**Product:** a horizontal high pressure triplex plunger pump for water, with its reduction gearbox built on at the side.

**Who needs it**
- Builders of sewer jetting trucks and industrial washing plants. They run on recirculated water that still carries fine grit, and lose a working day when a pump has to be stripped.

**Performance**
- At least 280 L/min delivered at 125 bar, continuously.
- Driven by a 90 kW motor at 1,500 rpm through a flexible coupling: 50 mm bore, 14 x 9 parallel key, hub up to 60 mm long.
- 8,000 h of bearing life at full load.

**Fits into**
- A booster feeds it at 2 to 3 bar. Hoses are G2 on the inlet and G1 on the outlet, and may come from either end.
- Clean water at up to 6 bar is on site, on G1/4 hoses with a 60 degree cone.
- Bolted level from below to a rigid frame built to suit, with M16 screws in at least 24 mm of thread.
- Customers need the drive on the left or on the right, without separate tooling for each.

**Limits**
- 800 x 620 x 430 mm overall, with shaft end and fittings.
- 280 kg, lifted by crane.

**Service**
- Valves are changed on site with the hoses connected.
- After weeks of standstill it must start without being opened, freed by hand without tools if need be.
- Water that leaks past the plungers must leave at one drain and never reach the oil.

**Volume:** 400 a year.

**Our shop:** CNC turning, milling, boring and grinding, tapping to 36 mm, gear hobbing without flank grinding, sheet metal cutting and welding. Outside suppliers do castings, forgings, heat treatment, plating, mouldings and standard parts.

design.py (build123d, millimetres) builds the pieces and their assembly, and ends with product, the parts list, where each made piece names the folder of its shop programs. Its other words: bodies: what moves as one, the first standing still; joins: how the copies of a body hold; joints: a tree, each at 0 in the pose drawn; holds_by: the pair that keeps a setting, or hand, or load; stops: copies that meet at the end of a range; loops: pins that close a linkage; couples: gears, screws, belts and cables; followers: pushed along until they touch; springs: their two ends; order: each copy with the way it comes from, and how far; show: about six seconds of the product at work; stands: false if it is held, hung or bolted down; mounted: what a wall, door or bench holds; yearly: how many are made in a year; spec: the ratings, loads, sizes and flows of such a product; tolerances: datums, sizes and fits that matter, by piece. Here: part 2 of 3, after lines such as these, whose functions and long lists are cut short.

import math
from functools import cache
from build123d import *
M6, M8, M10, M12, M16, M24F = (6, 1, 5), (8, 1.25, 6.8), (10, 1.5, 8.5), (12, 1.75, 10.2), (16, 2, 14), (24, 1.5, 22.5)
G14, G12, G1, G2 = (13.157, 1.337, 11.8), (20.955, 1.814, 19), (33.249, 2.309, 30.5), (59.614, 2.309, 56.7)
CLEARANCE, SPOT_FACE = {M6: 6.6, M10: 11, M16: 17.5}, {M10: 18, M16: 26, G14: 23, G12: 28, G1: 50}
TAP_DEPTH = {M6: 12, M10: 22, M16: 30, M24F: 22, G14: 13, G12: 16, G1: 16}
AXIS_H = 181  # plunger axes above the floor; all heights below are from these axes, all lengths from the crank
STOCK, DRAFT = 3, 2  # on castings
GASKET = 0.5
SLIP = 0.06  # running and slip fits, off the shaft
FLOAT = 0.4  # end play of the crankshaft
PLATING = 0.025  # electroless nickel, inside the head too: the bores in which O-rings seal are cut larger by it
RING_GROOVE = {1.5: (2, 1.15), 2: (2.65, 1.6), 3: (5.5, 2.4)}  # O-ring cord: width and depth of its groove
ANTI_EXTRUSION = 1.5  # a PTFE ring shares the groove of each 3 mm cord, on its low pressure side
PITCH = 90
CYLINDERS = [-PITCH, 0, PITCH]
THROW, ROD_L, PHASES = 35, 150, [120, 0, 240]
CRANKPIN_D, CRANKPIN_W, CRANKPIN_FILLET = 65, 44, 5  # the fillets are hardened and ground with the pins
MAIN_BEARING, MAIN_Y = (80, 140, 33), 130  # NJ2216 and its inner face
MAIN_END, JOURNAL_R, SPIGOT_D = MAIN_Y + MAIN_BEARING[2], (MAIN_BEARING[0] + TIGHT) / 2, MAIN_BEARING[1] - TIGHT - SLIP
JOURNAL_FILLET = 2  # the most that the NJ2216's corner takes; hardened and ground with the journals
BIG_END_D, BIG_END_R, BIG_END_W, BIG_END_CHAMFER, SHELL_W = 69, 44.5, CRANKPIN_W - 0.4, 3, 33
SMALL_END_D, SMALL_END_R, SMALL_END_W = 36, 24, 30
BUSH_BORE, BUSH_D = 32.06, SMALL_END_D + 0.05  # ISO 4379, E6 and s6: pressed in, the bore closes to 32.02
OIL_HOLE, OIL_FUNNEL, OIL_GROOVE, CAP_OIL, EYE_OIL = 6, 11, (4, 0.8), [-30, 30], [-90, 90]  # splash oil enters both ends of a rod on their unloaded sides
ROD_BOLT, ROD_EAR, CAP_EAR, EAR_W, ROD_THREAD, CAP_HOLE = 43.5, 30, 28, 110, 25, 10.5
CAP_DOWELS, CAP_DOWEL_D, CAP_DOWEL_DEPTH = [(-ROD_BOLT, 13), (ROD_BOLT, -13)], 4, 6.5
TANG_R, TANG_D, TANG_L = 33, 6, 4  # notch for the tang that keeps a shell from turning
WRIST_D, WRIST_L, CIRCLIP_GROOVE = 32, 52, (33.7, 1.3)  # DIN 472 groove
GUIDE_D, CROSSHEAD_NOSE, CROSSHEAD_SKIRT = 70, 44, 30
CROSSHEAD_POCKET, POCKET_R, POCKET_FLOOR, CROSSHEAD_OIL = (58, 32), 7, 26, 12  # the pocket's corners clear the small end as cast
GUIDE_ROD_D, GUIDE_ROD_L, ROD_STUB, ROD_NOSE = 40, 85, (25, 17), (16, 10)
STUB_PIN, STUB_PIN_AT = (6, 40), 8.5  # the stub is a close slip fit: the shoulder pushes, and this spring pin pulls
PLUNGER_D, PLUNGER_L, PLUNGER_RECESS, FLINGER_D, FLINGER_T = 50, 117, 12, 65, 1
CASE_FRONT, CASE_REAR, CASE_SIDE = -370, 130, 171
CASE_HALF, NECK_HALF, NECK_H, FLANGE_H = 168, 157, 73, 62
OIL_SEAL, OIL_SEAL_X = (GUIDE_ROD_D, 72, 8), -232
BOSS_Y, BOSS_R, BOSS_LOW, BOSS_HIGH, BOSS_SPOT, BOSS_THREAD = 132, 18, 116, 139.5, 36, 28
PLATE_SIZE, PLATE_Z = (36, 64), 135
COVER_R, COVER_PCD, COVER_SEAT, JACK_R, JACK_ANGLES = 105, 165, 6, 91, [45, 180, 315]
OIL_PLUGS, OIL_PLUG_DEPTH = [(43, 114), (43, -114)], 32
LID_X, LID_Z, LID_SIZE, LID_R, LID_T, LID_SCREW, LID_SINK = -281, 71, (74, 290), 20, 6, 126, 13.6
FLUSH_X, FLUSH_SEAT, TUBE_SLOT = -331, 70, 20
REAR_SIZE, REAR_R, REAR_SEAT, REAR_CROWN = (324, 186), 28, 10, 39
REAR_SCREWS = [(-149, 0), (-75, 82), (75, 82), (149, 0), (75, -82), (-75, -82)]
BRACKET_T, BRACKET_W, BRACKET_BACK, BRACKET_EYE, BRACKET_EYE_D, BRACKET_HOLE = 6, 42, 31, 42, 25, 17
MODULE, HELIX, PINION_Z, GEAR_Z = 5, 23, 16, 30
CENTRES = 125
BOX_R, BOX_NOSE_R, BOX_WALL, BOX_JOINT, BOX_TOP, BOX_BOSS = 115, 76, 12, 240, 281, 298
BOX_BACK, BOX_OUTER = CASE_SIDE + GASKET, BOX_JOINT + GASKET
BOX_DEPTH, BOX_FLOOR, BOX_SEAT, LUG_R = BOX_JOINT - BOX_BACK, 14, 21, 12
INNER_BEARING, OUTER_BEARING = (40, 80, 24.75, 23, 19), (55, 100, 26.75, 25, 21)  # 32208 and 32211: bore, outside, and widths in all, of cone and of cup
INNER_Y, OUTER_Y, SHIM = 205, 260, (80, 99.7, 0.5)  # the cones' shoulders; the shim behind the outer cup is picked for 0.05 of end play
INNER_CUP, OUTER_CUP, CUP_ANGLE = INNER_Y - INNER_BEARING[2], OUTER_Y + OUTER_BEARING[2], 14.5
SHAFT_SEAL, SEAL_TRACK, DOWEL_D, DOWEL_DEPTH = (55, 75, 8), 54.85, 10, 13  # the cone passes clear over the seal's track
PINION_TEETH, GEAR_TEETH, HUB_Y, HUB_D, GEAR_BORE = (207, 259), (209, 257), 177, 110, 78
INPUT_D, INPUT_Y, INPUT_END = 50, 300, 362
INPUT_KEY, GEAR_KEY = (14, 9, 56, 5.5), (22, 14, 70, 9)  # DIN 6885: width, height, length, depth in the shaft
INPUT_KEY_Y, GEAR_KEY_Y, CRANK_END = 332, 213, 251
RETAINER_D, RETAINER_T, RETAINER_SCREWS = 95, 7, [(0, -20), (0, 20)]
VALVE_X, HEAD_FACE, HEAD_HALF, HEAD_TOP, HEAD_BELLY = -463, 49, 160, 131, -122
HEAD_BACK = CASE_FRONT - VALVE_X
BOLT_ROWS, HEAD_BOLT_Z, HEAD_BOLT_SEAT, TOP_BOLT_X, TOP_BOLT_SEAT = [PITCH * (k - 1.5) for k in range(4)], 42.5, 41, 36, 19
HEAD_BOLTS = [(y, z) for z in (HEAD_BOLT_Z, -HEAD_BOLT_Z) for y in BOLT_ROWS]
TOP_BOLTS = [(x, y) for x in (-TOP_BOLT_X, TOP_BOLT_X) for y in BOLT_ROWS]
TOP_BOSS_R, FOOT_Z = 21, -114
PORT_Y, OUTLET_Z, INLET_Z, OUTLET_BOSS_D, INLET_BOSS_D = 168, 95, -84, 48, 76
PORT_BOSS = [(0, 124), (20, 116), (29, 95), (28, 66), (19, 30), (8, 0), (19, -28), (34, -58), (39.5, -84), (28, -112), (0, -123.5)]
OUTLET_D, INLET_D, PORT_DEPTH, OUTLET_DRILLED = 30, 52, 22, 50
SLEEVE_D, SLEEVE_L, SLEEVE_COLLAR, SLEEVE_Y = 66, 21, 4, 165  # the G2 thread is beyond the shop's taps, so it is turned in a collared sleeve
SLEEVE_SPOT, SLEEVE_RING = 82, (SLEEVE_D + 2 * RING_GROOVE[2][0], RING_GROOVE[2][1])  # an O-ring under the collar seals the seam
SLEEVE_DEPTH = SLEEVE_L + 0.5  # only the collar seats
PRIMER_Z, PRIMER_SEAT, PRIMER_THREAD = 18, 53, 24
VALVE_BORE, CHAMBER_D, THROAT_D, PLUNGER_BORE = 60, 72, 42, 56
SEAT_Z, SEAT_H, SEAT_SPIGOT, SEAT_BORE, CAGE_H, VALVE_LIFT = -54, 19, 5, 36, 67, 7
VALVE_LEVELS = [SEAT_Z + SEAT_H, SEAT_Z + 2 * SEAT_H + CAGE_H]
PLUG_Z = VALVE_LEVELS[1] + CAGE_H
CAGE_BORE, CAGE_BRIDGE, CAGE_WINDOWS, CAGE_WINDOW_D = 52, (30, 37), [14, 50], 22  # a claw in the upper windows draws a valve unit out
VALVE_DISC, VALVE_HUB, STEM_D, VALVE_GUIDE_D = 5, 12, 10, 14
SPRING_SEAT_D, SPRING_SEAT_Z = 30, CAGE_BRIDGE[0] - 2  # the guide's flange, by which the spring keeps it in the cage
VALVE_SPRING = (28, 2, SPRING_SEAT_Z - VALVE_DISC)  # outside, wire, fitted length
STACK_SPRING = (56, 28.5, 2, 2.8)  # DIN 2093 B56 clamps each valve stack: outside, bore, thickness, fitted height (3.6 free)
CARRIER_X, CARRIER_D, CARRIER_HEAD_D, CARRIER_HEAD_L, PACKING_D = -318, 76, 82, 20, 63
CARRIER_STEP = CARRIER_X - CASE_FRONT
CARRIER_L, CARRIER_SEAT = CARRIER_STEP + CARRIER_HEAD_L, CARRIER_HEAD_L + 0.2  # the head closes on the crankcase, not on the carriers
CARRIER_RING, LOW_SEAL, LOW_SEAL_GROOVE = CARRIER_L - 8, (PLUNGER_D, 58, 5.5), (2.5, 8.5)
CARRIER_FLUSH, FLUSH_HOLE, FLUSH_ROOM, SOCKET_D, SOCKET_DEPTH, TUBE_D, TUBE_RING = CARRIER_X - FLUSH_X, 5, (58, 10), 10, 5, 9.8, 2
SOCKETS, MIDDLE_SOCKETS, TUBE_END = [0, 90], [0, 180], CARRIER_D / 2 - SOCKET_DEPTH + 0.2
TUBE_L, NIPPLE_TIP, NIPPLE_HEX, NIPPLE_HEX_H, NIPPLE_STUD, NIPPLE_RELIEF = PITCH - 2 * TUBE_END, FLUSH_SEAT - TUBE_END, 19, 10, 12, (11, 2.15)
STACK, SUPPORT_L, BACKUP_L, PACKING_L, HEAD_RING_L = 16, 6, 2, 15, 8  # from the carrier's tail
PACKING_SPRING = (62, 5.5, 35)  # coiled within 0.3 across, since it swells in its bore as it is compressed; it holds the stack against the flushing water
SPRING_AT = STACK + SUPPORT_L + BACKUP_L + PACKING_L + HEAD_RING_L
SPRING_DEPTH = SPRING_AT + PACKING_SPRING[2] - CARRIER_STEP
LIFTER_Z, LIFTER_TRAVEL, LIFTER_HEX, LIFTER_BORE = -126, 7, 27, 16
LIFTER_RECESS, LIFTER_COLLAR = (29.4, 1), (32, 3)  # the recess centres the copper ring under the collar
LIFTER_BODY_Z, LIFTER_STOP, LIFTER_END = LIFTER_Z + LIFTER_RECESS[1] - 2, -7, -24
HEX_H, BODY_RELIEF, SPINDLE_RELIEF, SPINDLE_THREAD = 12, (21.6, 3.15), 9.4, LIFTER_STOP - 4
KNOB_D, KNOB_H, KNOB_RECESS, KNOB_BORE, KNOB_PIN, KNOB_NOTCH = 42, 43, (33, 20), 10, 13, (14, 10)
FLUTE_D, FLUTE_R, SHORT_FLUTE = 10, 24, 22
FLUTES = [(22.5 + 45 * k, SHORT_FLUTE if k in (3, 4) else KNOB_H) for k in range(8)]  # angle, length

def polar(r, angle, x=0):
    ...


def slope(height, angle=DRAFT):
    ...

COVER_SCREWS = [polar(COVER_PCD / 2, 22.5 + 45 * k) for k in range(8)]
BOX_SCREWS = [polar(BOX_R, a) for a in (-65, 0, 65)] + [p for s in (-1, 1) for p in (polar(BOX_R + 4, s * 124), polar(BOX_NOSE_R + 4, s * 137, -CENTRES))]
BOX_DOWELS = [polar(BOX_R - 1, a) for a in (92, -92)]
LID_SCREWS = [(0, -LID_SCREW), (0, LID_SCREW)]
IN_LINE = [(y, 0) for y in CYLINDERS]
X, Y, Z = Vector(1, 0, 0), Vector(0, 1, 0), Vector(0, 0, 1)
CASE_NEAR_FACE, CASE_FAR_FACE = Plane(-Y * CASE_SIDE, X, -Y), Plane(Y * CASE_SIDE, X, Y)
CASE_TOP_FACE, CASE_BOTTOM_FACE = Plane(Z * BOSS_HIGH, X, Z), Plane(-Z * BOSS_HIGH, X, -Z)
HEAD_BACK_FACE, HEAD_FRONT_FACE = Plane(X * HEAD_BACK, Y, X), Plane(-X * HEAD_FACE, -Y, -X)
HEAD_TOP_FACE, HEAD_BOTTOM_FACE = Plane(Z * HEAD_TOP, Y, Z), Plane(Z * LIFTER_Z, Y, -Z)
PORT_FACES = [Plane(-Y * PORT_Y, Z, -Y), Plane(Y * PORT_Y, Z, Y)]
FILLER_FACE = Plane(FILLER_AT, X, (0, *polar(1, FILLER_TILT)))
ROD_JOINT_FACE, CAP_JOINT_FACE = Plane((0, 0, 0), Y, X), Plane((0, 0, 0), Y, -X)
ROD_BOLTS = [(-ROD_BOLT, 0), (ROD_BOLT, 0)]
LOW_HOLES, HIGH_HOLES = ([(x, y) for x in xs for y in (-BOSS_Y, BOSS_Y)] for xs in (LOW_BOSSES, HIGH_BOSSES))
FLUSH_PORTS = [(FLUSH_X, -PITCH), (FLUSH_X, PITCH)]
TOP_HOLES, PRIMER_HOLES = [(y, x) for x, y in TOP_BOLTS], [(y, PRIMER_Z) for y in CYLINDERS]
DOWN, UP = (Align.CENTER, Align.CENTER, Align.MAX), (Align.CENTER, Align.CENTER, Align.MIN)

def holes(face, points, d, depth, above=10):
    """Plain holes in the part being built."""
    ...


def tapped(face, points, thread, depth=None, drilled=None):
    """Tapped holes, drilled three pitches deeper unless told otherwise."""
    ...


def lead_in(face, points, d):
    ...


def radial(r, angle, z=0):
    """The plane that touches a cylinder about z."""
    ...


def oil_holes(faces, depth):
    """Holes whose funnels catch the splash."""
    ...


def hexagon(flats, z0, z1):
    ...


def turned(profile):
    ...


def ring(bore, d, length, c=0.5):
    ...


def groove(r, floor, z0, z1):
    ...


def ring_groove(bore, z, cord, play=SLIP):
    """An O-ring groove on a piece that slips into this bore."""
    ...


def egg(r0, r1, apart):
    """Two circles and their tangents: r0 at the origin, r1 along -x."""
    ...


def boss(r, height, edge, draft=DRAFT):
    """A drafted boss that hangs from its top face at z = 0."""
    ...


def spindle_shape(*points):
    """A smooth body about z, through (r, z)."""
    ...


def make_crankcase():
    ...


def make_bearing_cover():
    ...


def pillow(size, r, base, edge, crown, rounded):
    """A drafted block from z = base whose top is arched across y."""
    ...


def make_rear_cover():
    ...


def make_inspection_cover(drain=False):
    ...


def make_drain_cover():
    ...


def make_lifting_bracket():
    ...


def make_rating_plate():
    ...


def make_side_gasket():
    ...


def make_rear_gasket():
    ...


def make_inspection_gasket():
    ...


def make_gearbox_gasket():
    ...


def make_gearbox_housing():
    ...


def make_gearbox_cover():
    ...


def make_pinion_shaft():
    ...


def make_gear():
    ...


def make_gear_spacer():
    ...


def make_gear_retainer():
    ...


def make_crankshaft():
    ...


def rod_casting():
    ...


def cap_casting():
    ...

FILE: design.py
BIG_END_BORE = [(0, -30), (BIG_END_D / 2 + BIG_END_CHAMFER, -30), *[(BIG_END_D / 2 + out, s * (BIG_END_W / 2 - BIG_END_CHAMFER + out)) for s, out in ((-1, BIG_END_CHAMFER), (-1, 0), (1, 0), (1, BIG_END_CHAMFER))],
                (BIG_END_D / 2 + BIG_END_CHAMFER, 30), (0, 30)]  # bored with the cap bolted on; the chamfers clear the crankpin's fillets
CAP_FUNNELS = [radial(BIG_END_R + 1, angle) for angle in CAP_OIL]

EYE_FUNNELS = [Plane(Pos(-ROD_L, 0) * radial(SMALL_END_R, angle).location) for angle in EYE_OIL]


def make_connecting_rod():
    with BuildPart() as rod:
        add(rod_casting())
        split(bisect_by=ROD_JOINT_FACE, keep=Keep.BOTTOM)
        for s in (-1, 1):
            split(bisect_by=Plane(Z * s * BIG_END_W / 2, X, Z * s), keep=Keep.BOTTOM)
            holes(Plane(Z * s * SMALL_END_W / 2, X, Z * s), [(-ROD_L, 0)], 60, 0)
        add(turned(BIG_END_BORE), mode=Mode.SUBTRACT)
        holes(Plane.XY, [(-ROD_L, 0)], SMALL_END_D, 30, 30)
        tapped(ROD_JOINT_FACE, ROD_BOLTS, M10, ROD_THREAD, ROD_EAR + 2)
        holes(ROD_JOINT_FACE, [(-TANG_R, 0)], TANG_D, TANG_L)
        holes(ROD_JOINT_FACE, CAP_DOWELS, CAP_DOWEL_D + 0.03, CAP_DOWEL_DEPTH)
        oil_holes(EYE_FUNNELS, 10)
    return rod.part


def make_rod_cap():
    with BuildPart() as cap:
        add(cap_casting())
        split(bisect_by=CAP_JOINT_FACE, keep=Keep.BOTTOM)
        for s in (-1, 1):
            split(bisect_by=Plane(Z * s * BIG_END_W / 2, X, Z * s), keep=Keep.BOTTOM)
        add(turned(BIG_END_BORE), mode=Mode.SUBTRACT)
        holes(ROD_JOINT_FACE.offset(CAP_EAR), ROD_BOLTS, SPOT_FACE[M10], 0, 20)
        holes(ROD_JOINT_FACE.offset(CAP_EAR), ROD_BOLTS, CAP_HOLE, CAP_EAR + 1)
        holes(CAP_JOINT_FACE, [(TANG_R, 0)], TANG_D, TANG_L)
        holes(ROD_JOINT_FACE.offset(CAP_DOWEL_DEPTH), CAP_DOWELS, CAP_DOWEL_D, CAP_DOWEL_DEPTH, 0)
        oil_holes(CAP_FUNNELS, 15)
    return cap.part


CROSSHEAD = [(ROD_STUB[0] / 2, CROSSHEAD_NOSE, 0.6), (ROD_STUB[0] / 2, -CROSSHEAD_SKIRT), ((GUIDE_D - SLIP) / 2, -CROSSHEAD_SKIRT, 1), ((GUIDE_D - SLIP) / 2, CROSSHEAD_NOSE, 1)]
CIRCLIP_Y = WRIST_L / 2 + 0.1
WRIST_PIN = ring(14, WRIST_D - 0.03, WRIST_L, 0.6)
GUIDE_ROD = [(0, -ROD_STUB[1]), (ROD_STUB[0] / 2 - 0.01, -ROD_STUB[1], 1), (ROD_STUB[0] / 2 - 0.01, 0), (GUIDE_ROD_D / 2, 0, 0.5), (GUIDE_ROD_D / 2, GUIDE_ROD_L, 1.5),
             ((ROD_NOSE[0] - SLIP) / 2, GUIDE_ROD_L), ((ROD_NOSE[0] - SLIP) / 2, GUIDE_ROD_L + ROD_NOSE[1], 0.5), (0, GUIDE_ROD_L + ROD_NOSE[1])]
PLUNGER_THREAD = 27


def make_crosshead():
    with BuildPart() as crosshead:
        add(turned(CROSSHEAD))
        with BuildSketch(Plane.XY.offset(POCKET_FLOOR)):
            RectangleRounded(*CROSSHEAD_POCKET, POCKET_R)
        extrude(amount=-GUIDE_D, mode=Mode.SUBTRACT)
        holes(Plane.XZ, [(0, 0)], WRIST_D, GUIDE_D, GUIDE_D)
        holes(Plane.YZ, [(0, 0)], CROSSHEAD_OIL, GUIDE_D, GUIDE_D)
        holes(Plane.XZ, [(0, CROSSHEAD_NOSE - STUB_PIN_AT)], STUB_PIN[0], GUIDE_D, GUIDE_D)
        for s in (-1, 1):
            holes(Plane(Y * s * CIRCLIP_Y, X, Y * s), [(0, 0)], CIRCLIP_GROOVE[0], 0, CIRCLIP_GROOVE[1])
    return crosshead.part


def make_wrist_pin():
    return turned(WRIST_PIN)


def make_guide_rod():
    with BuildPart() as rod:
        add(turned(GUIDE_ROD))
        tapped(Plane.XY.offset(GUIDE_ROD_L + ROD_NOSE[1]), [(0, 0)], M10, PLUNGER_THREAD)
        holes(Plane.XZ, [(0, -STUB_PIN_AT)], STUB_PIN[0], GUIDE_ROD_D, GUIDE_ROD_D)
    return rod.part


def make_flinger():
    return sleeve(ROD_NOSE[0] + 1, FLINGER_D, FLINGER_T)


# ---------------------------------------------------------------- head
@cache
def head_casting():
    """The manifold's outside as cast; it parts through the valve axes."""
    back, top = HEAD_BACK + STOCK, HEAD_TOP + STOCK
    with BuildPart() as port_boss:
        with BuildSketch(Plane.XZ.offset(-150)):
            with BuildLine():
                Spline(*PORT_BOSS, *[(-x, z) for x, z in PORT_BOSS[-2:0:-1]], periodic=True)
            make_face()
        extrude(amount=-20)
        for s in (-1, 1):
            split(bisect_by=Plane(Y * (PORT_Y - 1.5), Z, (s * slope(1, 4), 1, 0)), keep=Keep.BOTTOM)
    with BuildPart() as foot:
        for z, r in ((FOOT_Z - 3, 25), (-60, 12)):
            with BuildSketch(Plane.XY.offset(z)), Locations((-3, BOLT_ROWS[2])):
                add(egg(r + 3, r, TOP_BOLT_X - 3))
        loft()
        split(bisect_by=Plane((-TOP_BOLT_X, 0, FOOT_Z), Y, (slope(1), 0, 1)))
        split(bisect_by=Plane.YZ, keep=Keep.BOTTOM)
    with BuildPart() as head:
        with BuildSketch(Plane.XZ) as side:
            with BuildLine():
                Polyline((-HEAD_FACE, -67), (-HEAD_FACE, top), (0, top + slope(HEAD_FACE)), (HEAD_FACE, top), (HEAD_FACE, FLANGE_H + 2), (back, FLANGE_H), (back, -FLANGE_H), (HEAD_FACE, -FLANGE_H - 2), (HEAD_FACE, -73))
                RadiusArc((HEAD_FACE, -73), (0, HEAD_BELLY), HEAD_FACE)
                TangentArc((-HEAD_FACE, -67), (0, HEAD_BELLY), tangent=(0, -1))
            make_face()
            fillet(side.vertices().filter_by(lambda v: v.X == HEAD_FACE and abs(v.Y) == FLANGE_H + 2), 5)
        extrude(amount=-HEAD_HALF - 1)
        for s in (-1, 1):
            split(bisect_by=Plane(Y * HEAD_HALF, Z, (s * slope(1), 1, 0)), keep=Keep.BOTTOM)
        fillet(head.edges().filter_by(lambda e: e.center().Y > 150 and e.center().X < -10 and e.center().Z < HEAD_TOP), 11)
        fillet(head.edges().filter_by(lambda e: e.center().Y > 150 and 10 < e.center().X < HEAD_BACK and e.center().Z < HEAD_TOP), 4)
        with Locations(*[(x, y) for x, y in TOP_BOLTS if y > 0]):
            add(spindle_shape((TOP_BOSS_R - 0.3, top - 0.3), (TOP_BOSS_R - 0.6, 120), (17.5, 96), (10.5, 72)))
        with Locations(*[(-20, y) for y in CYLINDERS[1:]]):  # swellings over the pumping chambers
            add(spindle_shape((27.5, 97), (34, 56), (37.5, 8), (34, -40), (26, -80)))
        add(port_boss.part)
        add(foot.part)
        for z, d in ((OUTLET_Z, OUTLET_BOSS_D), (INLET_Z, INLET_BOSS_D)):
            with Locations(Plane((0, PORT_Y + STOCK + 1, z), X, Y)):
                add(boss(d / 2, 16, 0.5))
        with Locations(*[Plane((0, y, LIFTER_Z - STOCK - 1), X, -Z) for y in CYLINDERS[1:]]):
            add(boss(19, 17, 0.5))
        for s in (-1, 1):
            split(bisect_by=Plane(Y * (PORT_Y + STOCK), Z, (s * slope(1), 1, 0)), keep=Keep.BOTTOM)
            split(bisect_by=Plane(Z * (LIFTER_Z - STOCK), Y, (s * slope(1), 0, -1)), keep=Keep.BOTTOM)
        for x, half, high in ((5, HEAD_HALF + 3, 7), (back - 1, NECK_HALF + 2.5, 4.5)):  # the bead runs on from the crankcase
            with BuildSketch(Plane.YZ.offset(x)):
                Polygon((half - 9, -high), (half - 3, -high), (half, -2), (half, 2), (half - 3, high), (half - 9, high), align=None)
        loft()
        split(bisect_by=Plane.XZ, keep=Keep.BOTTOM)
        mirror(about=Plane.XZ)
    return head.part

@cache
def head_core():
    """Galleries, valve bores and pumping chambers."""
    bore, chamber = VALVE_BORE / 2 - STOCK, CHAMBER_D / 2
    low, high = VALVE_LEVELS
    with BuildPart() as core:
        with Locations(*[(0, y) for y in CYLINDERS]):
            add(turned([(0, INLET_Z), (THROAT_D / 2, INLET_Z), (THROAT_D / 2, SEAT_Z + STOCK), (bore, SEAT_Z + STOCK), (bore, low + 1), (chamber, low + 10), (chamber, high - SEAT_H - 10), (bore, high - SEAT_H - 1),
                        (bore, high + 1), (chamber, high + 10), (chamber, PLUG_Z - 6), (bore, PLUG_Z + 3), (bore, HEAD_TOP + 40), (0, HEAD_TOP + 40)]))
        with BuildSketch(Plane.XZ):
            for z, d in ((OUTLET_Z, OUTLET_D - 4), (INLET_Z, INLET_D)):
                with Locations((0, z)):
                    Circle(d / 2)
        extrude(amount=PORT_Y + 40, both=True)
        with Locations((0, 0, OUTLET_Z)):  # full size between the cylinders; its ends are drilled
            Cylinder(OUTLET_D / 2, 2 * PITCH, rotation=(90, 0, 0))
        with BuildSketch(Plane.YZ), Locations(*IN_LINE):
            Circle(PLUNGER_BORE / 2)
        extrude(amount=HEAD_BACK + 40)
    return core.part


def make_manifold():
    with BuildPart() as head:
        add(head_casting())
        add(head_core(), mode=Mode.SUBTRACT)
        for face in (HEAD_BACK_FACE, HEAD_TOP_FACE, HEAD_BOTTOM_FACE, *PORT_FACES):
            split(bisect_by=face, keep=Keep.BOTTOM)
        holes(HEAD_TOP_FACE, IN_LINE, VALVE_BORE + 2 * PLATING, HEAD_TOP - SEAT_Z)
        lead_in(HEAD_TOP_FACE, IN_LINE, VALVE_BORE + 2 * PLATING)
        tapped(HEAD_TOP_FACE, TOP_HOLES, M16)
        holes(HEAD_BACK_FACE, IN_LINE, CARRIER_HEAD_D + 2 * PLATING, CARRIER_SEAT)
        lead_in(HEAD_BACK_FACE, IN_LINE, CARRIER_HEAD_D + 2 * PLATING)
        holes(HEAD_BACK_FACE, IN_LINE, PACKING_D, SPRING_DEPTH)
        holes(HEAD_BACK_FACE, HEAD_BOLTS, CLEARANCE[M16], HEAD_BACK + HEAD_FACE + 1)
        holes(HEAD_FRONT_FACE, HEAD_BOLTS, SPOT_FACE[M16], HEAD_FACE - HEAD_BOLT_SEAT)
        primer = HEAD_FRONT_FACE.offset(PRIMER_SEAT - HEAD_FACE)
        holes(primer, PRIMER_HOLES, SPOT_FACE[G12], 0)
        holes(primer, PRIMER_HOLES, G12[0], PRIMER_THREAD)
        holes(HEAD_BOTTOM_FACE, IN_LINE, M24F[0], TAP_DEPTH[M24F])
        holes(HEAD_BOTTOM_FACE, IN_LINE, *LIFTER_RECESS)
        for face in PORT_FACES:
            tapped(face, [(OUTLET_Z, 0)], G1, PORT_DEPTH, OUTLET_DRILLED)  # G1 outlet
            for size in ((SLEEVE_SPOT, 0), SLEEVE_RING, (SLEEVE_D, SLEEVE_DEPTH)):
                holes(face.offset(SLEEVE_Y - PORT_Y), [(INLET_Z, 0)], *size)
    return head.part


@cache
def valve_cover_casting():
    with BuildPart() as cover:
        add(pillow((2 * BOLT_ROWS[-1], 2 * HEAD_FACE), 8, -STOCK, 18, 27, 5), rotation=(0, 0, 90))
        with Locations(*[(0, y) for y in BOLT_ROWS]):
            add(pillow((2 * TOP_BOSS_R + 3, 2 * (TOP_BOLT_X + TOP_BOSS_R)), TOP_BOSS_R, -STOCK, 21, 34, 6), rotation=(0, 0, 90))
    return cover.part


def make_valve_cover():
    with BuildPart() as cover:
        add(valve_cover_casting())
        split(bisect_by=Plane.XY)
        holes(Plane.XY.offset(TOP_BOLT_SEAT), TOP_BOLTS, SPOT_FACE[M16], 0, 20)
        holes(Plane.XY.offset(TOP_BOLT_SEAT), TOP_BOLTS, CLEARANCE[M16], 25)
    return cover.part


# Turned pieces of the head, as (radius, height, chamfer)
VALVE_R, SEAT_R = (VALVE_BORE - SLIP) / 2, SEAT_BORE / 2
SPIGOT_R, SEAT_RING = CAGE_BORE / 2 + 0.03, -(SEAT_H + SEAT_SPIGOT) / 2  # the cage is pressed on, and shuts valve and spring in
SEAT = [(SEAT_R, -SEAT_H, 1), (VALVE_R, -SEAT_H, 1), *ring_groove(VALVE_BORE, SEAT_RING, 3), (VALVE_R, -SEAT_SPIGOT, 0.5), (SPIGOT_R, -SEAT_SPIGOT), (SPIGOT_R, 0, 0.5), (SEAT_R, 0, 2.5)]
VALVE = [(0, -3), (SEAT_R - 0.5, -3), (SEAT_R + 3, 0.5), (SEAT_R + 3, VALVE_DISC, 0.5), (9, VALVE_DISC), (9, VALVE_HUB, 0.5), (STEM_D / 2 - 0.1, VALVE_HUB), (STEM_D / 2 - 0.1, CAGE_BRIDGE[1], 0.5), (0, CAGE_BRIDGE[1])]
CAGE = [(CAGE_BORE / 2, -SEAT_SPIGOT, 0.5), (VALVE_R - 0.07, -SEAT_SPIGOT, 0.5), (VALVE_R - 0.07, CAGE_H, 0.5), (CAGE_BORE / 2, CAGE_H, 0.5), (CAGE_BORE / 2, CAGE_BRIDGE[1]),
        (VALVE_GUIDE_D / 2, CAGE_BRIDGE[1]), (VALVE_GUIDE_D / 2, CAGE_BRIDGE[0]), (CAGE_BORE / 2, CAGE_BRIDGE[0])]
VALVE_GUIDE = [(STEM_D / 2, VALVE_HUB + VALVE_LIFT, 0.5), (10, VALVE_HUB + VALVE_LIFT, 0.5), (10, SPRING_SEAT_Z), (SPRING_SEAT_D / 2, SPRING_SEAT_Z), (SPRING_SEAT_D / 2, CAGE_BRIDGE[0]),
               (VALVE_GUIDE_D / 2 + 0.04, CAGE_BRIDGE[0]), (VALVE_GUIDE_D / 2 + 0.04, CAGE_BRIDGE[1], 0.5), (STEM_D / 2, CAGE_BRIDGE[1])]
PLUG_H, PLUG_RING, PLUG_SPIGOT = HEAD_TOP - PLUG_Z, 8, STACK_SPRING[1] / 2 - 0.25
PLUG_NOSE, PULLER_THREAD = 12, 14  # M10, for a slide hammer
VALVE_PLUG = [(0, -PLUG_NOSE), (PLUG_SPIGOT, -PLUG_NOSE, 1), (PLUG_SPIGOT, STACK_SPRING[3]), (VALVE_R, STACK_SPRING[3], 1), *ring_groove(VALVE_BORE, PLUG_RING, 3), (VALVE_R, PLUG_H, 0.5), (0, PLUG_H)]
TAIL_R, LAND_R = (CARRIER_D - SLIP) / 2, PLUNGER_D / 2 + 0.25
CARRIER = [(LAND_R, 0), (TAIL_R, 0, 1), (TAIL_R, CARRIER_STEP), ((CARRIER_HEAD_D - SLIP) / 2, CARRIER_STEP), *ring_groove(CARRIER_HEAD_D, CARRIER_RING, 3), ((CARRIER_HEAD_D - SLIP) / 2, CARRIER_L, 1),
           (PACKING_D / 2, CARRIER_L, 1), (PACKING_D / 2, STACK), (FLUSH_ROOM[0] / 2, STACK), (FLUSH_ROOM[0] / 2, FLUSH_ROOM[1]), (LAND_R, FLUSH_ROOM[1]), *groove(LAND_R, LOW_SEAL[1] / 2, *LOW_SEAL_GROOVE[::-1])]
SUPPORT_RING = ring(PLUNGER_D + 0.1, PACKING_D - SLIP, SUPPORT_L)
BACKUP_RING = [p[:2] for p in ring(PLUNGER_D + 0.1, PACKING_D - SLIP, BACKUP_L)]
HEAD_RING = ring(PLUNGER_D + 0.6, PACKING_D - 0.2, HEAD_RING_L)
PORT_SLEEVE = [(G2[0] / 2, -SLEEVE_L), (SLEEVE_D / 2 + 0.035, -SLEEVE_L, 1), (SLEEVE_D / 2 + 0.035, 0), (INLET_BOSS_D / 2, 0), (INLET_BOSS_D / 2, SLEEVE_COLLAR, 0.5),
               (G2[0] / 2, SLEEVE_COLLAR)]  # G2 inlet for the 24 mm stud of ISO 1179, which seals on the collar; knurled outside
TUBE_R, TUBE_PLAY = TUBE_D / 2, SOCKET_D - TUBE_D
TUBE = [(FLUSH_HOLE / 2, 0), (TUBE_R, 0, 0.3), *ring_groove(SOCKET_D, TUBE_RING, 1.5, TUBE_PLAY), *ring_groove(SOCKET_D, TUBE_L - TUBE_RING, 1.5, TUBE_PLAY), (TUBE_R, TUBE_L, 0.3), (FLUSH_HOLE / 2, TUBE_L)]
NIPPLE_END, NIPPLE_THREAD, NIPPLE_CONE = -NIPPLE_HEX_H - NIPPLE_STUD, TAP_DEPTH[G14] - 2, 10
NIPPLE = [(NIPPLE_CONE / 2, NIPPLE_END), (G14[0] / 2, NIPPLE_END, 0.8), *groove(G14[0] / 2, NIPPLE_RELIEF[0] / 2, -NIPPLE_HEX_H - NIPPLE_RELIEF[1], -NIPPLE_HEX_H)[:3], (11, -NIPPLE_HEX_H),  # G1/4 stud with the 60 degree cone of BS 5200
          (11, 0), *groove(G14[0] / 2, NIPPLE_RELIEF[0] / 2, 0, NIPPLE_RELIEF[1])[1:], (G14[0] / 2, NIPPLE_THREAD, 0.8), (TUBE_R, NIPPLE_THREAD), *ring_groove(SOCKET_D, NIPPLE_TIP - TUBE_RING, 1.5, TUBE_PLAY),
          (TUBE_R, NIPPLE_TIP, 0.3), (FLUSH_HOLE / 2, NIPPLE_TIP), (FLUSH_HOLE / 2, NIPPLE_END + slope((NIPPLE_CONE - FLUSH_HOLE) / 2, 60))]
LIFTER_BODY = [(M12[0] / 2, LIFTER_END), (11, LIFTER_END, 1), (11, -HEX_H), (LIFTER_COLLAR[0] / 2, -HEX_H), (LIFTER_COLLAR[0] / 2, 0), (BODY_RELIEF[0] / 2, 0), (BODY_RELIEF[0] / 2, BODY_RELIEF[1]), (M24F[0] / 2, BODY_RELIEF[1]), (M24F[0] / 2, 16, 1),  # DIN 3852 stud
               (LIFTER_BORE / 2, 16, 1), (LIFTER_BORE / 2, LIFTER_STOP), (M12[0] / 2, LIFTER_STOP)]
KNOB_Z = LIFTER_END - LIFTER_TRAVEL + KNOB_RECESS[1] - KNOB_H  # the knob's underside, from the lifter body's collar
SPINDLE_TIP, SPINDLE_RING, SPINDLE_NECK = VALVE_LEVELS[0] - 3 - LIFTER_TRAVEL / 2 - LIFTER_BODY_Z, -3, LIFTER_END - LIFTER_TRAVEL
SPINDLE = [(0, KNOB_Z + 2), (KNOB_BORE / 2 - 0.05, KNOB_Z + 2, 0.5), (KNOB_BORE / 2 - 0.05, SPINDLE_NECK), (M12[0] / 2, SPINDLE_NECK), (M12[0] / 2, SPINDLE_THREAD), (SPINDLE_RELIEF / 2, SPINDLE_THREAD), (SPINDLE_RELIEF / 2, LIFTER_STOP),
           ((LIFTER_BORE - SLIP) / 2, LIFTER_STOP), *ring_groove(LIFTER_BORE, SPINDLE_RING, 2), ((LIFTER_BORE - SLIP) / 2, 3, 0.5), (5, 3), (5, SPINDLE_TIP, 1), (0, SPINDLE_TIP)]
KNOB = [(KNOB_BORE / 2, 0), (KNOB_D / 2, 0, 1.5), (KNOB_D / 2, KNOB_H, 1.5), (KNOB_RECESS[0] / 2, KNOB_H, 0.5), (KNOB_RECESS[0] / 2, KNOB_H - KNOB_RECESS[1]), (KNOB_BORE / 2, KNOB_H - KNOB_RECESS[1])]
KNOB_FACE = Plane((-KNOB_NOTCH[0], 0, KNOB_PIN), Z, -X)
SPINDLE_FACE = Plane((-KNOB_BORE / 2, 0, KNOB_Z + KNOB_PIN), Z, -X)
RING_PIN_D, RING_PIN_GRIP, RING_EYE, DETENT_ROOM = 5, 30, 7.3, 8
DETENT_FACE = Plane((RING_PIN_GRIP - 0.5 - KNOB_NOTCH[0], 0, KNOB_PIN), Z, X)


def make_valve_seat():
    return turned(SEAT)


def make_valve():
    return turned(VALVE)


def make_valve_cage():
    with BuildPart() as cage:
        add(turned(CAGE))
        for way in (X, Y):
            holes(Plane((0, 0, 0), Z, way), [(z, 0) for z in CAGE_WINDOWS], CAGE_WINDOW_D, VALVE_BORE, VALVE_BORE)
    return cage.part


def make_valve_guide():
    return turned(VALVE_GUIDE)


def make_valve_plug():
    with BuildPart() as plug:
        add(turned(VALVE_PLUG))
        tapped(Plane.XY.offset(PLUG_H), [(0, 0)], M10, PULLER_THREAD)
    return plug.part


def make_packing_carrier(sockets=SOCKETS):
    with BuildPart() as carrier:
        add(turned(CARRIER))
        for face in (radial(CARRIER_D / 2, angle, CARRIER_FLUSH) for angle in sockets):
            holes(face, [(0, 0)], SOCKET_D, SOCKET_DEPTH)
            lead_in(face, [(0, 0)], SOCKET_D)
            holes(face, [(0, 0)], FLUSH_HOLE, CARRIER_D / 2)
    return carrier.part


def make_middle_carrier():
    return make_packing_carrier(MIDDLE_SOCKETS)


def make_flushing_tube():
    return turned(TUBE)


def make_flushing_nipple():
    with BuildPart() as nipple:
        add(turned(NIPPLE))
        add(hexagon(NIPPLE_HEX, NIPPLE_END, 0), mode=Mode.SUBTRACT)
    return nipple.part


def make_support_ring():
    return turned(SUPPORT_RING)


def make_backup_ring():
    return turned(BACKUP_RING)


def make_head_ring():
    return turned(HEAD_RING)


def make_port_sleeve():
    return turned(PORT_SLEEVE)


def make_lifter_body():
    with BuildPart() as body:
        add(turned(LIFTER_BODY))
        add(hexagon(LIFTER_HEX, LIFTER_END, -LIFTER_COLLAR[1]), mode=Mode.SUBTRACT)
    return body.part


def make_lifter_spindle():
    with BuildPart() as spindle:
        add(turned(SPINDLE))
        holes(SPINDLE_FACE, [(0, 0)], RING_PIN_D + 0.1, KNOB_BORE)
    return spindle.part


def make_lifter_knob():
    with BuildPart() as knob:
        add(turned(KNOB))
        for angle, length in FLUTES:
            holes(Plane.XY.offset(KNOB_H), [polar(FLUTE_R, angle)], FLUTE_D, length)
        with Locations(KNOB_FACE):
            Box(KNOB_NOTCH[1], KNOB_D, 10, align=UP, mode=Mode.SUBTRACT)
        holes(KNOB_FACE, [(0, 0)], RING_PIN_D + 0.1, KNOB_D)
        holes(DETENT_FACE, [(0, 0)], DETENT_ROOM, 0)  # the pin's ball comes out here
    return knob.part


def make_valve_spring():
    return sleeve(VALVE_SPRING[0] - 2 * VALVE_SPRING[1], VALVE_SPRING[0], VALVE_SPRING[2])


def make_packing_spring():
    return sleeve(PACKING_SPRING[0] - 2 * PACKING_SPRING[1], PACKING_SPRING[0], PACKING_SPRING[2])


# ---------------------------------------------------------------- bought parts
def sleeve(bore, d, length):
    return turned([p[:2] for p in ring(bore, d, length)])


def socket_screw(d, length):
    head, key = {6: (10, 5), 10: (16, 8), 16: (24, 14)}[d]
    with BuildPart() as screw:
        add(turned([(0, -length), (d / 2, -length, 0.6), (d / 2, 0), (head / 2, 0), (head / 2, d, d / 10), (0, d)]))
        with BuildSketch(Plane.XY.offset(d)):
            RegularPolygon(key / 2, 6, major_radius=False)
        extrude(amount=-0.55 * d, mode=Mode.SUBTRACT)
    return screw.part


def make_lid_screw():
    with BuildPart() as screw:
        add(turned([(0, -16), (3, -16, 0.6), (3, -3.72), (6.72, 0), (0, 0)]))
        with BuildSketch():
            RegularPolygon(2, 6, major_radius=False)
        extrude(amount=-2.6, mode=Mode.SUBTRACT)
    return screw.part


def hex_head(d, length, flats, height, collar=0):
    """A hexagon bolt or plug."""
    with BuildPart() as plug:
        with BuildSketch():
            RegularPolygon(flats / 2, 6, major_radius=False)
        extrude(amount=height)
        Cone(flats * 0.48 + 1.7 * height, flats * 0.48, height, align=UP, mode=Mode.INTERSECT)
        add(turned([(0, -length), (d / 2, -length, 0.6), (d / 2, 0), (0, 0)]))
        if collar:
            Cylinder(collar / 2, 2, align=UP)
    return plug.part


def socket_plug(d, length, collar, key):
    with BuildPart() as plug:
        add(turned([(0, -length), (d / 2, -length, 1.5), (d / 2, 0), (collar / 2, 0), (collar / 2, 5, 0.5), (0, 5)]))
        with BuildSketch(Plane.XY.offset(5)):
            RegularPolygon(key / 2, 6, major_radius=False)
        extrude(amount=-10, mode=Mode.SUBTRACT)
    return plug.part


def o_ring(bore, cord):
    with BuildPart() as seal:
        Torus((bore + cord) / 2, cord / 2)
    return seal.part


def lip_seal(d, outer, w, squeeze=0.3):
    """Open toward the pressure at +z; its lip is drawn as it is before the rod spreads it."""
    r, h = d / 2, (outer - d) / 2
    return turned([(r + 0.1 * h, 0), (r + h, 0, 0.3), (r + h, w, 0.3), (r + 0.72 * h, w), (r + 0.65 * h, 0.4 * w), (r + 0.35 * h, 0.4 * w), (r + 0.3 * h, w), (r + 0.08 * h, w), (r - squeeze, 0.8 * w), (r, 0.5 * w)])


def bearing_inner_ring(d, outer, w):
    # The rib is at z = 0
    h = (outer - d) / 2
    return turned([(d / 2, 0, JOURNAL_FILLET), (d / 2 + 0.36 * h, 0), (d / 2 + 0.36 * h, 0.15 * w), (d / 2 + 0.25 * h, 0.15 * w), (d / 2 + 0.25 * h, w), (d / 2, w, JOURNAL_FILLET)])


def bearing_outer_ring(d, outer, w):
    # The rollers, which turn, are drawn fast in the outer ring
    h = (outer - d) / 2
    rib = outer / 2 - 0.3 * h
    with BuildPart() as bearing:
        add(turned([(rib, 0), (outer / 2, 0, 1), (outer / 2, w, 1), (rib, w)]))
        with Locations((0, 0, w / 2)), PolarLocations(d / 2 + 0.51 * h + 0.02, 14):
            Cylinder(0.26 * h, 0.7 * w - 0.1)
    return bearing.part


def cup_race(d, outer, z):
    return outer / 2 - 0.19 * (outer - d) + slope(z, CUP_ANGLE)


def bearing_cup(d, outer, t, b, c):
    """The outer ring of a taper roller bearing; its back is at z = 0."""
    return turned([(cup_race(d, outer, 0), 0), (outer / 2, 0, 1), (outer / 2, c, 0.3), (cup_race(d, outer, c), c)])


def bearing_cone(d, outer, t, b, c):
    # Its back is at z = t. The rollers are drawn straight, and fast on the ring
    r, low, high = 0.115 * (outer - d), t - 0.88 * b, t - 0.22 * b
    across = r / math.cos(math.radians(CUP_ANGLE))
    small, large = (cup_race(d, outer, z) - 2 * across + 0.05 for z in (low, high))
    with BuildPart() as cone:
        add(turned([(d / 2, t - b, 1), (small + 1, t - b), (small + 1, low), (small, low), (large, high), (large + 3, high), (large + 3, t), (d / 2, t, 1)]))
        middle = (low + high) / 2 + slope(across, CUP_ANGLE)
        with PolarLocations(cup_race(d, outer, middle) - across - 0.02, 17), Locations(Location((0, 0, middle), (0, CUP_ANGLE, 0))):
            Cylinder(r, 0.62 * b)
    return cone.part


def dowel(d, length):
    return turned([(0, 0), (d / 2, 0, d / 10), (d / 2, length, d / 10), (0, length)])


def backing(bore):
    """The anti-extrusion ring of a 3 mm O-ring in this bore, about z = 0."""
    with BuildPart() as backup:
        Cylinder(bore / 2, ANTI_EXTRUSION)
        Hole(bore / 2 - RING_GROOVE[3][1])
        with Locations(Location((bore / 2, 0, 0), (60, 0, 0))):
            Box(10, 0.2, 10, mode=Mode.SUBTRACT)
    return backup.part

def spring_pin(d, length):
    wall = d / 5
    with BuildPart() as pin:
        with Locations((0, 0, -length / 2)):
            Cylinder(d / 2, length)
            chamfer(pin.edges().filter_by(GeomType.CIRCLE), 1.3, wall / 2)
            Cylinder(d / 2 - wall, length, mode=Mode.SUBTRACT)
        with Locations((0, -d / 2, -length / 2)):
            Box(0.12 * d, d, length, mode=Mode.SUBTRACT)
    return pin.part


def make_stack_spring():
    d, bore, t, height = STACK_SPRING
    return turned([(d / 2, 0), (d / 2, t), (bore / 2, height), (bore / 2, height - t)])


def make_small_end_bush():
    w, depth = OIL_GROOVE
    with BuildPart() as bush:
        add(turned(ring(BUSH_BORE, BUSH_D, SMALL_END_W)))
        with Locations((0, 0, SMALL_END_W / 2)):
            Cylinder(BUSH_BORE / 2 + depth, w, mode=Mode.SUBTRACT)
        for angle in EYE_OIL:
            holes(radial(BUSH_D / 2, angle, SMALL_END_W / 2), [(0, 0)], OIL_HOLE, 5)
    return bush.part


def make_rod_shell(oiled=False):
    # Drawn as seated, with its crush taken up
    with BuildPart() as shell:
        Cylinder(BIG_END_D / 2, SHELL_W)
        split(bisect_by=Plane.YZ)
        with Locations(CAP_JOINT_FACE * Pos(TANG_R, 0)):
            Cylinder(TANG_D / 2 - 0.05, TANG_L - 0.05, align=DOWN)
        Hole(CRANKPIN_D / 2)
        if oiled:
            Cylinder(CRANKPIN_D / 2 + OIL_GROOVE[1], OIL_GROOVE[0], mode=Mode.SUBTRACT)
            for face in CAP_FUNNELS:
                holes(face, [(0, 0)], OIL_HOLE, 15)
    return shell.part


def make_circlip():
    with BuildPart() as clip:
        with BuildSketch():
            Circle(CIRCLIP_GROOVE[0] / 2)
            with Locations((0, -0.6)):
                Circle(CIRCLIP_GROOVE[0] / 2 - 2.6, mode=Mode.SUBTRACT)
            Rectangle(6.6, WRIST_D, align=(Align.CENTER, Align.MAX), mode=Mode.SUBTRACT)
        extrude(amount=1.2)
    return clip.part


def parallel_key(width, height, length, _):
    with BuildPart() as key:
        with BuildSketch():
            SlotOverall(length, width)
        extrude(amount=height)
        chamfer(key.edges().filter_by(Plane.XY), 0.5)
    return key.part


def make_plunger():
    floor = PLUNGER_L - PLUNGER_RECESS
    return turned([(ROD_NOSE[0] / 2, 0, 0.6), (PLUNGER_D / 2, 0, 0.5), (PLUNGER_D / 2, PLUNGER_L, 1), (10, PLUNGER_L), (10, floor), (5.25, floor), (5.25, 12), (ROD_NOSE[0] / 2, 12)])


def make_hole_plug():
    return turned([(0, -10), (8, -10, 1), (8, 0), (14, 0), (14, 3.5, 1.5), (9, 3.5), (8, 2), (0, 2)])


def make_filler_cap():
    with BuildPart() as cap:
        add(turned([(0, -130), (2.5, -130), (2.5, -14), (G1[0] / 2, -14, 1), (G1[0] / 2, 0), (20.5, 0), (20.5, 27, 2), (0, 27)]))
        with Locations((0, 0, 4)), PolarLocations(21, 24):
            Cylinder(1.6, 25, align=UP, mode=Mode.SUBTRACT)
    return cap.part


def make_ring_pin():
    """A detent pin with a sprung ball near its tip."""
    r = RING_PIN_D / 2
    with BuildPart() as pin:
        Cylinder(r, 10, align=UP)
        fillet(pin.edges().sort_by(Axis.Z)[-1], 0.8)
        with Locations((6.5, 0, 2), (-6.5, 0, 2)):
            Box(10, 10, 8, align=UP, mode=Mode.SUBTRACT)
        holes(Plane.YZ, [(0, RING_EYE)], 2.4, 5)
        add(turned([(0, -RING_PIN_GRIP - 6), (r, -RING_PIN_GRIP - 6, 0.75), (r, 0), (4, 0, 0.3), (4, 2, 0.3), (0, 2)]))
        with Locations((r - 0.55, 0, -RING_PIN_GRIP - 1)):
            Sphere(1)
    return pin.part


def make_pull_ring():
    with BuildPart() as pull:
        with Locations((0, 0, RING_EYE + 10.25)):
            Torus(10.25, 0.75, rotation=(90, 0, 0))
    return pull.part


# ---------------------------------------------------------------- places
def at(x, y, z, way=Z, x_dir=None):
    """A place whose z points along way; heights count from the plunger axes."""
    return Plane((x, y, z + AXIS_H), x_dir or (Y if abs(way.X) else X), way).location


def on(base, face, points, rise=0):
    return [base * face.location * Pos(x, y, rise) for x, y in points]


def spot(x, y, z):
    return [x, y, z + AXIS_H]


CASE, HEAD = at(0, 0, 0), at(VALVE_X, 0, 0)
CRANK, PINION = at(0, 0, 0, Y), at(-CENTRES, 0, 0, Y, Z) * Rot(0, 0, 180 / PINION_Z)
REAR, NEAR, HOUSING, BOX_COVER = at(CASE_REAR + GASKET, 0, 0, X), at(0, -BOX_BACK, 0, -Y), at(0, BOX_JOINT, 0, -Y), at(0, BOX_OUTER, 0, Y)
LIDS = [at(LID_X, 0, LID_Z), at(LID_X, 0, -LID_Z, -Z)]
PIN_AT = [polar(THROW, phase) for phase in PHASES]
WRIST_X = [x - math.sqrt(ROD_L ** 2 - z ** 2) for x, z in PIN_AT]
RODS = [at(x, y, z, Y, Vector(x - wrist, 0, z)) for (x, z), y, wrist in zip(PIN_AT, CYLINDERS, WRIST_X)]
CROSSHEADS = [at(x, y, 0, -X, Z) for x, y in zip(WRIST_X, CYLINDERS)]
CARRIERS = [at(CARRIER_X, y, 0, -X) for y in CYLINDERS]
TUBES = [at(FLUSH_X, y + TUBE_END, 0, Y) for y in CYLINDERS[:2]]
NIPPLES = [at(x, y, -FLUSH_SEAT) for x, y in FLUSH_PORTS]
TUBE_RINGS = [place * Pos(0, 0, z) for place in TUBES for z in (TUBE_RING, TUBE_L - TUBE_RING)] + [place * Pos(0, 0, NIPPLE_TIP - TUBE_RING) for place in NIPPLES]
VALVES = [at(VALVE_X, y, z) for z in VALVE_LEVELS for y in CYLINDERS]
LIFTERS = [at(VALVE_X, y, LIFTER_BODY_Z) for y in CYLINDERS]
RING_PINS = [place * Pos(0, 0, KNOB_Z) * KNOB_FACE.location * Rot(0, 0, 90) for place in LIFTERS]
VALVE_GROOVES = [place * Pos(0, 0, SEAT_RING) for place in VALVES] + [place * Pos(0, 0, CAGE_H + PLUG_RING) * Rot(180, 0, 0) for place in VALVES[3:]]  # z toward the pressure
BACKING_AT = (ANTI_EXTRUSION - RING_GROOVE[3][0]) / 2
PLUNGER_AT = CROSSHEAD_NOSE + GUIDE_ROD_L + FLINGER_T
PRIMERS = [at(VALVE_X - PRIMER_SEAT, y, PRIMER_Z, -X) for y in CYLINDERS]
SLEEVES = [on(HEAD, face, [(INLET_Z, 0)], SLEEVE_Y - PORT_Y)[0] for face in PORT_FACES]
FAR_PORTS = [*on(HEAD, PORT_FACES[1], [(OUTLET_Z, 0)]), SLEEVES[1] * Pos(0, 0, SLEEVE_COLLAR)]
OIL_PORTS = on(CASE, CASE_NEAR_FACE, OIL_PLUGS)
MAINS, INNER, OUTER = [at(0, -MAIN_Y, 0, -Y), at(0, MAIN_Y, 0, Y)], at(-CENTRES, INNER_CUP, 0, Y), at(-CENTRES, OUTER_CUP, 0, -Y)


def copies(piece, places, rise=0):
    return [place * Pos(0, 0, rise) * piece for place in places]


if __name__ == "__main__":
    assembly = Compound(children=[
        CASE * make_crankcase(),  # Crankcase-1
        NEAR * make_bearing_cover(),  # Bearing cover-1
        REAR * make_rear_cover(),  # Rear cover-1
        LIDS[0] * make_inspection_cover(),  # Inspection cover-1
        LIDS[1] * make_drain_cover(),  # Drain cover-1
        *copies(make_side_gasket(), [at(0, -CASE_SIDE, 0, -Y), at(0, CASE_SIDE, 0, Y)]),  # Side gasket
        *copies(make_rear_gasket(), [REAR], -GASKET),  # Rear gasket
        *copies(make_inspection_gasket(), LIDS, -GASKET),  # Inspection gasket
        *copies(socket_screw(10, 25), on(NEAR, Plane.XY, COVER_SCREWS), COVER_SEAT),  # Cover screw
        *copies(socket_screw(10, 30), on(REAR, Plane.XY, REAR_SCREWS), REAR_SEAT),  # Rear screw
        *copies(make_lid_screw(), [place for lid in LIDS for place in on(lid, Plane.XY, LID_SCREWS)], LID_T - 0.08),  # Inspection screw
        *copies(make_lifting_bracket(), on(CASE, CASE_TOP_FACE, HIGH_HOLES[:2])),  # Lifting bracket
        *copies(socket_screw(16, 30), on(CASE, CASE_TOP_FACE, HIGH_HOLES[:2]), BRACKET_T),  # Bracket screw
        *copies(make_hole_plug(), on(CASE, CASE_TOP_FACE, HIGH_HOLES[2:]) + on(CASE, CASE_TOP_FACE, LOW_HOLES, BOSS_LOW - BOSS_HIGH)),  # Hole plug
        at(0, 0, PLATE_Z) * make_rating_plate(),  # Rating plate-1
        *copies(make_filler_cap(), [REAR * FILLER_FACE.location], 1.6),  # Filler cap
        *copies(sleeve(33.3, 39, 2), [REAR * FILLER_FACE.location]),  # Filler seal
        *copies(hex_head(G12[0], 12, 27, 9), OIL_PORTS, 1.5),  # Oil plug
        *copies(hex_head(G12[0], 14, 22, 7, 26), PRIMERS, 1.5),  # Priming plug
        *copies(sleeve(21.2, 26, 1.5), OIL_PORTS + PRIMERS),  # Plug washer
        HOUSING * make_gearbox_housing(),  # Gearbox housing-1
        BOX_COVER * make_gearbox_cover(),  # Gearbox cover-1
        *copies(make_gearbox_gasket(), [BOX_COVER], -GASKET),  # Gearbox gasket
        *copies(socket_screw(10, 30), on(CASE, CASE_FAR_FACE, COVER_SCREWS), GASKET + BOX_FLOOR - 1),  # Housing screw
        *copies(socket_screw(10, 40), on(BOX_COVER, Plane.XY, BOX_SCREWS), BOX_SEAT),  # Gearbox screw
        *copies(dowel(DOWEL_D, 24), on(BOX_COVER, Plane.XY, BOX_DOWELS), -12.5),  # Dowel
        PINION * make_pinion_shaft(),  # Pinion shaft-1
        PINION * Plane((INPUT_D / 2 - INPUT_KEY[3], 0, INPUT_KEY_Y), Z, X).location * parallel_key(*INPUT_KEY),  # Input key-1
        at(-CENTRES, BOX_BOSS, 0, -Y) * lip_seal(*SHAFT_SEAL),  # Shaft seal-1
        CRANK * make_crankshaft(),  # Crankshaft-1
        CRANK * make_gear(),  # Gear-1
        CRANK * Plane((GEAR_BORE / 2 - GEAR_KEY[3], 0, GEAR_KEY_Y), Z, X).location * parallel_key(*GEAR_KEY),  # Gear key-1
        *copies(make_gear_spacer(), [CRANK], MAIN_END),  # Gear spacer
        *copies(make_gear_retainer(), [CRANK], GEAR_TEETH[1]),  # Gear retainer
        *copies(hex_head(10, 25, 16, 6.4), on(CRANK, Plane.XY, RETAINER_SCREWS), GEAR_TEETH[1] + RETAINER_T),  # Retainer screw
        *copies(bearing_inner_ring(*MAIN_BEARING), MAINS),  # Main bearing inner ring
        *copies(bearing_outer_ring(*MAIN_BEARING), MAINS, FLOAT / 2),  # Main bearing outer ring
        INNER * bearing_cone(*INNER_BEARING),  # Pinion bearing inner ring-1
        INNER * bearing_cup(*INNER_BEARING),  # Pinion bearing outer ring-1
        OUTER * bearing_cone(*OUTER_BEARING),  # Input bearing inner ring-1
        OUTER * bearing_cup(*OUTER_BEARING),  # Input bearing outer ring-1
        *copies(sleeve(*SHIM), [OUTER], -SHIM[2]),  # Shim
        *copies(make_connecting_rod(), RODS),  # Connecting rod
        *copies(make_rod_cap(), RODS),  # Rod cap
        *copies(make_rod_shell(), [rod * Rot(0, 0, 180) for rod in RODS]),  # Rod shell
        *copies(make_rod_shell(oiled=True), RODS),  # Cap shell
        *copies(socket_screw(10, 50), [place for rod in RODS for place in on(rod, ROD_JOINT_FACE, ROD_BOLTS)], CAP_EAR),  # Rod screw
        *copies(dowel(CAP_DOWEL_D, 12), [place for rod in RODS for place in on(rod, ROD_JOINT_FACE, CAP_DOWELS)], CAP_DOWEL_DEPTH - 12),  # Cap dowel
        *copies(make_small_end_bush(), [rod * Pos(-ROD_L, 0) for rod in RODS], -SMALL_END_W / 2),  # Small end bush
        *copies(make_crosshead(), CROSSHEADS),  # Crosshead
        *copies(make_wrist_pin(), [place * Rot(90, 0, 0) for place in CROSSHEADS], -WRIST_L / 2),  # Wrist pin
        *copies(make_circlip(), [place * Rot(turn, 0, 0) for turn in (90, -90) for place in CROSSHEADS], CIRCLIP_Y + 0.05),  # Circlip
        *copies(make_guide_rod(), CROSSHEADS, CROSSHEAD_NOSE),  # Guide rod
        *copies(spring_pin(*STUB_PIN), [place * Pos(0, 0, CROSSHEAD_NOSE - STUB_PIN_AT) * Rot(90, 0, 0) for place in CROSSHEADS], STUB_PIN[1] / 2),  # Stub pin
        *copies(lip_seal(*OIL_SEAL), [at(OIL_SEAL_X, y, 0, X) for y in CYLINDERS], -OIL_SEAL[2]),  # Oil seal
        *copies(make_flinger(), CROSSHEADS, PLUNGER_AT - FLINGER_T),  # Flinger
        *copies(make_plunger(), CROSSHEADS, PLUNGER_AT),  # Plunger
        *copies(sleeve(10.2, 18, 1), CROSSHEADS, PLUNGER_AT + PLUNGER_L - PLUNGER_RECESS),  # Plunger washer
        *copies(socket_screw(10, 120), CROSSHEADS, PLUNGER_AT + PLUNGER_L - PLUNGER_RECESS + 1),  # Plunger screw
        *copies(make_packing_carrier(), [CARRIERS[0], CARRIERS[2] * Rot(0, 0, 90)]),  # Packing carrier
        CARRIERS[1] * make_middle_carrier(),  # Middle carrier-1
        *copies(make_flushing_tube(), TUBES),  # Flushing tube
        *copies(make_flushing_nipple(), NIPPLES),  # Flushing nipple
        *copies(o_ring(7.5, 1.5), TUBE_RINGS),  # Flushing O-ring
        *copies(o_ring(77, 3), CARRIERS, CARRIER_RING + ANTI_EXTRUSION / 2),  # Carrier O-ring
        *copies(backing(CARRIER_HEAD_D), CARRIERS, CARRIER_RING + BACKING_AT),  # Carrier anti-extrusion ring
        *copies(lip_seal(*LOW_SEAL, 0.55), CARRIERS, LOW_SEAL_GROOVE[0]),  # Low pressure seal
        *copies(make_support_ring(), CARRIERS, STACK),  # Support ring
        *copies(make_backup_ring(), CARRIERS, STACK + SUPPORT_L),  # Backup ring
        *copies(lip_seal(PLUNGER_D, PACKING_D, PACKING_L, 0.85), CARRIERS, STACK + SUPPORT_L + BACKUP_L),  # Packing
        *copies(make_head_ring(), CARRIERS, SPRING_AT - HEAD_RING_L),  # Head ring
        *copies(make_packing_spring(), CARRIERS, SPRING_AT),  # Packing spring
        HEAD * make_manifold(),  # Manifold-1
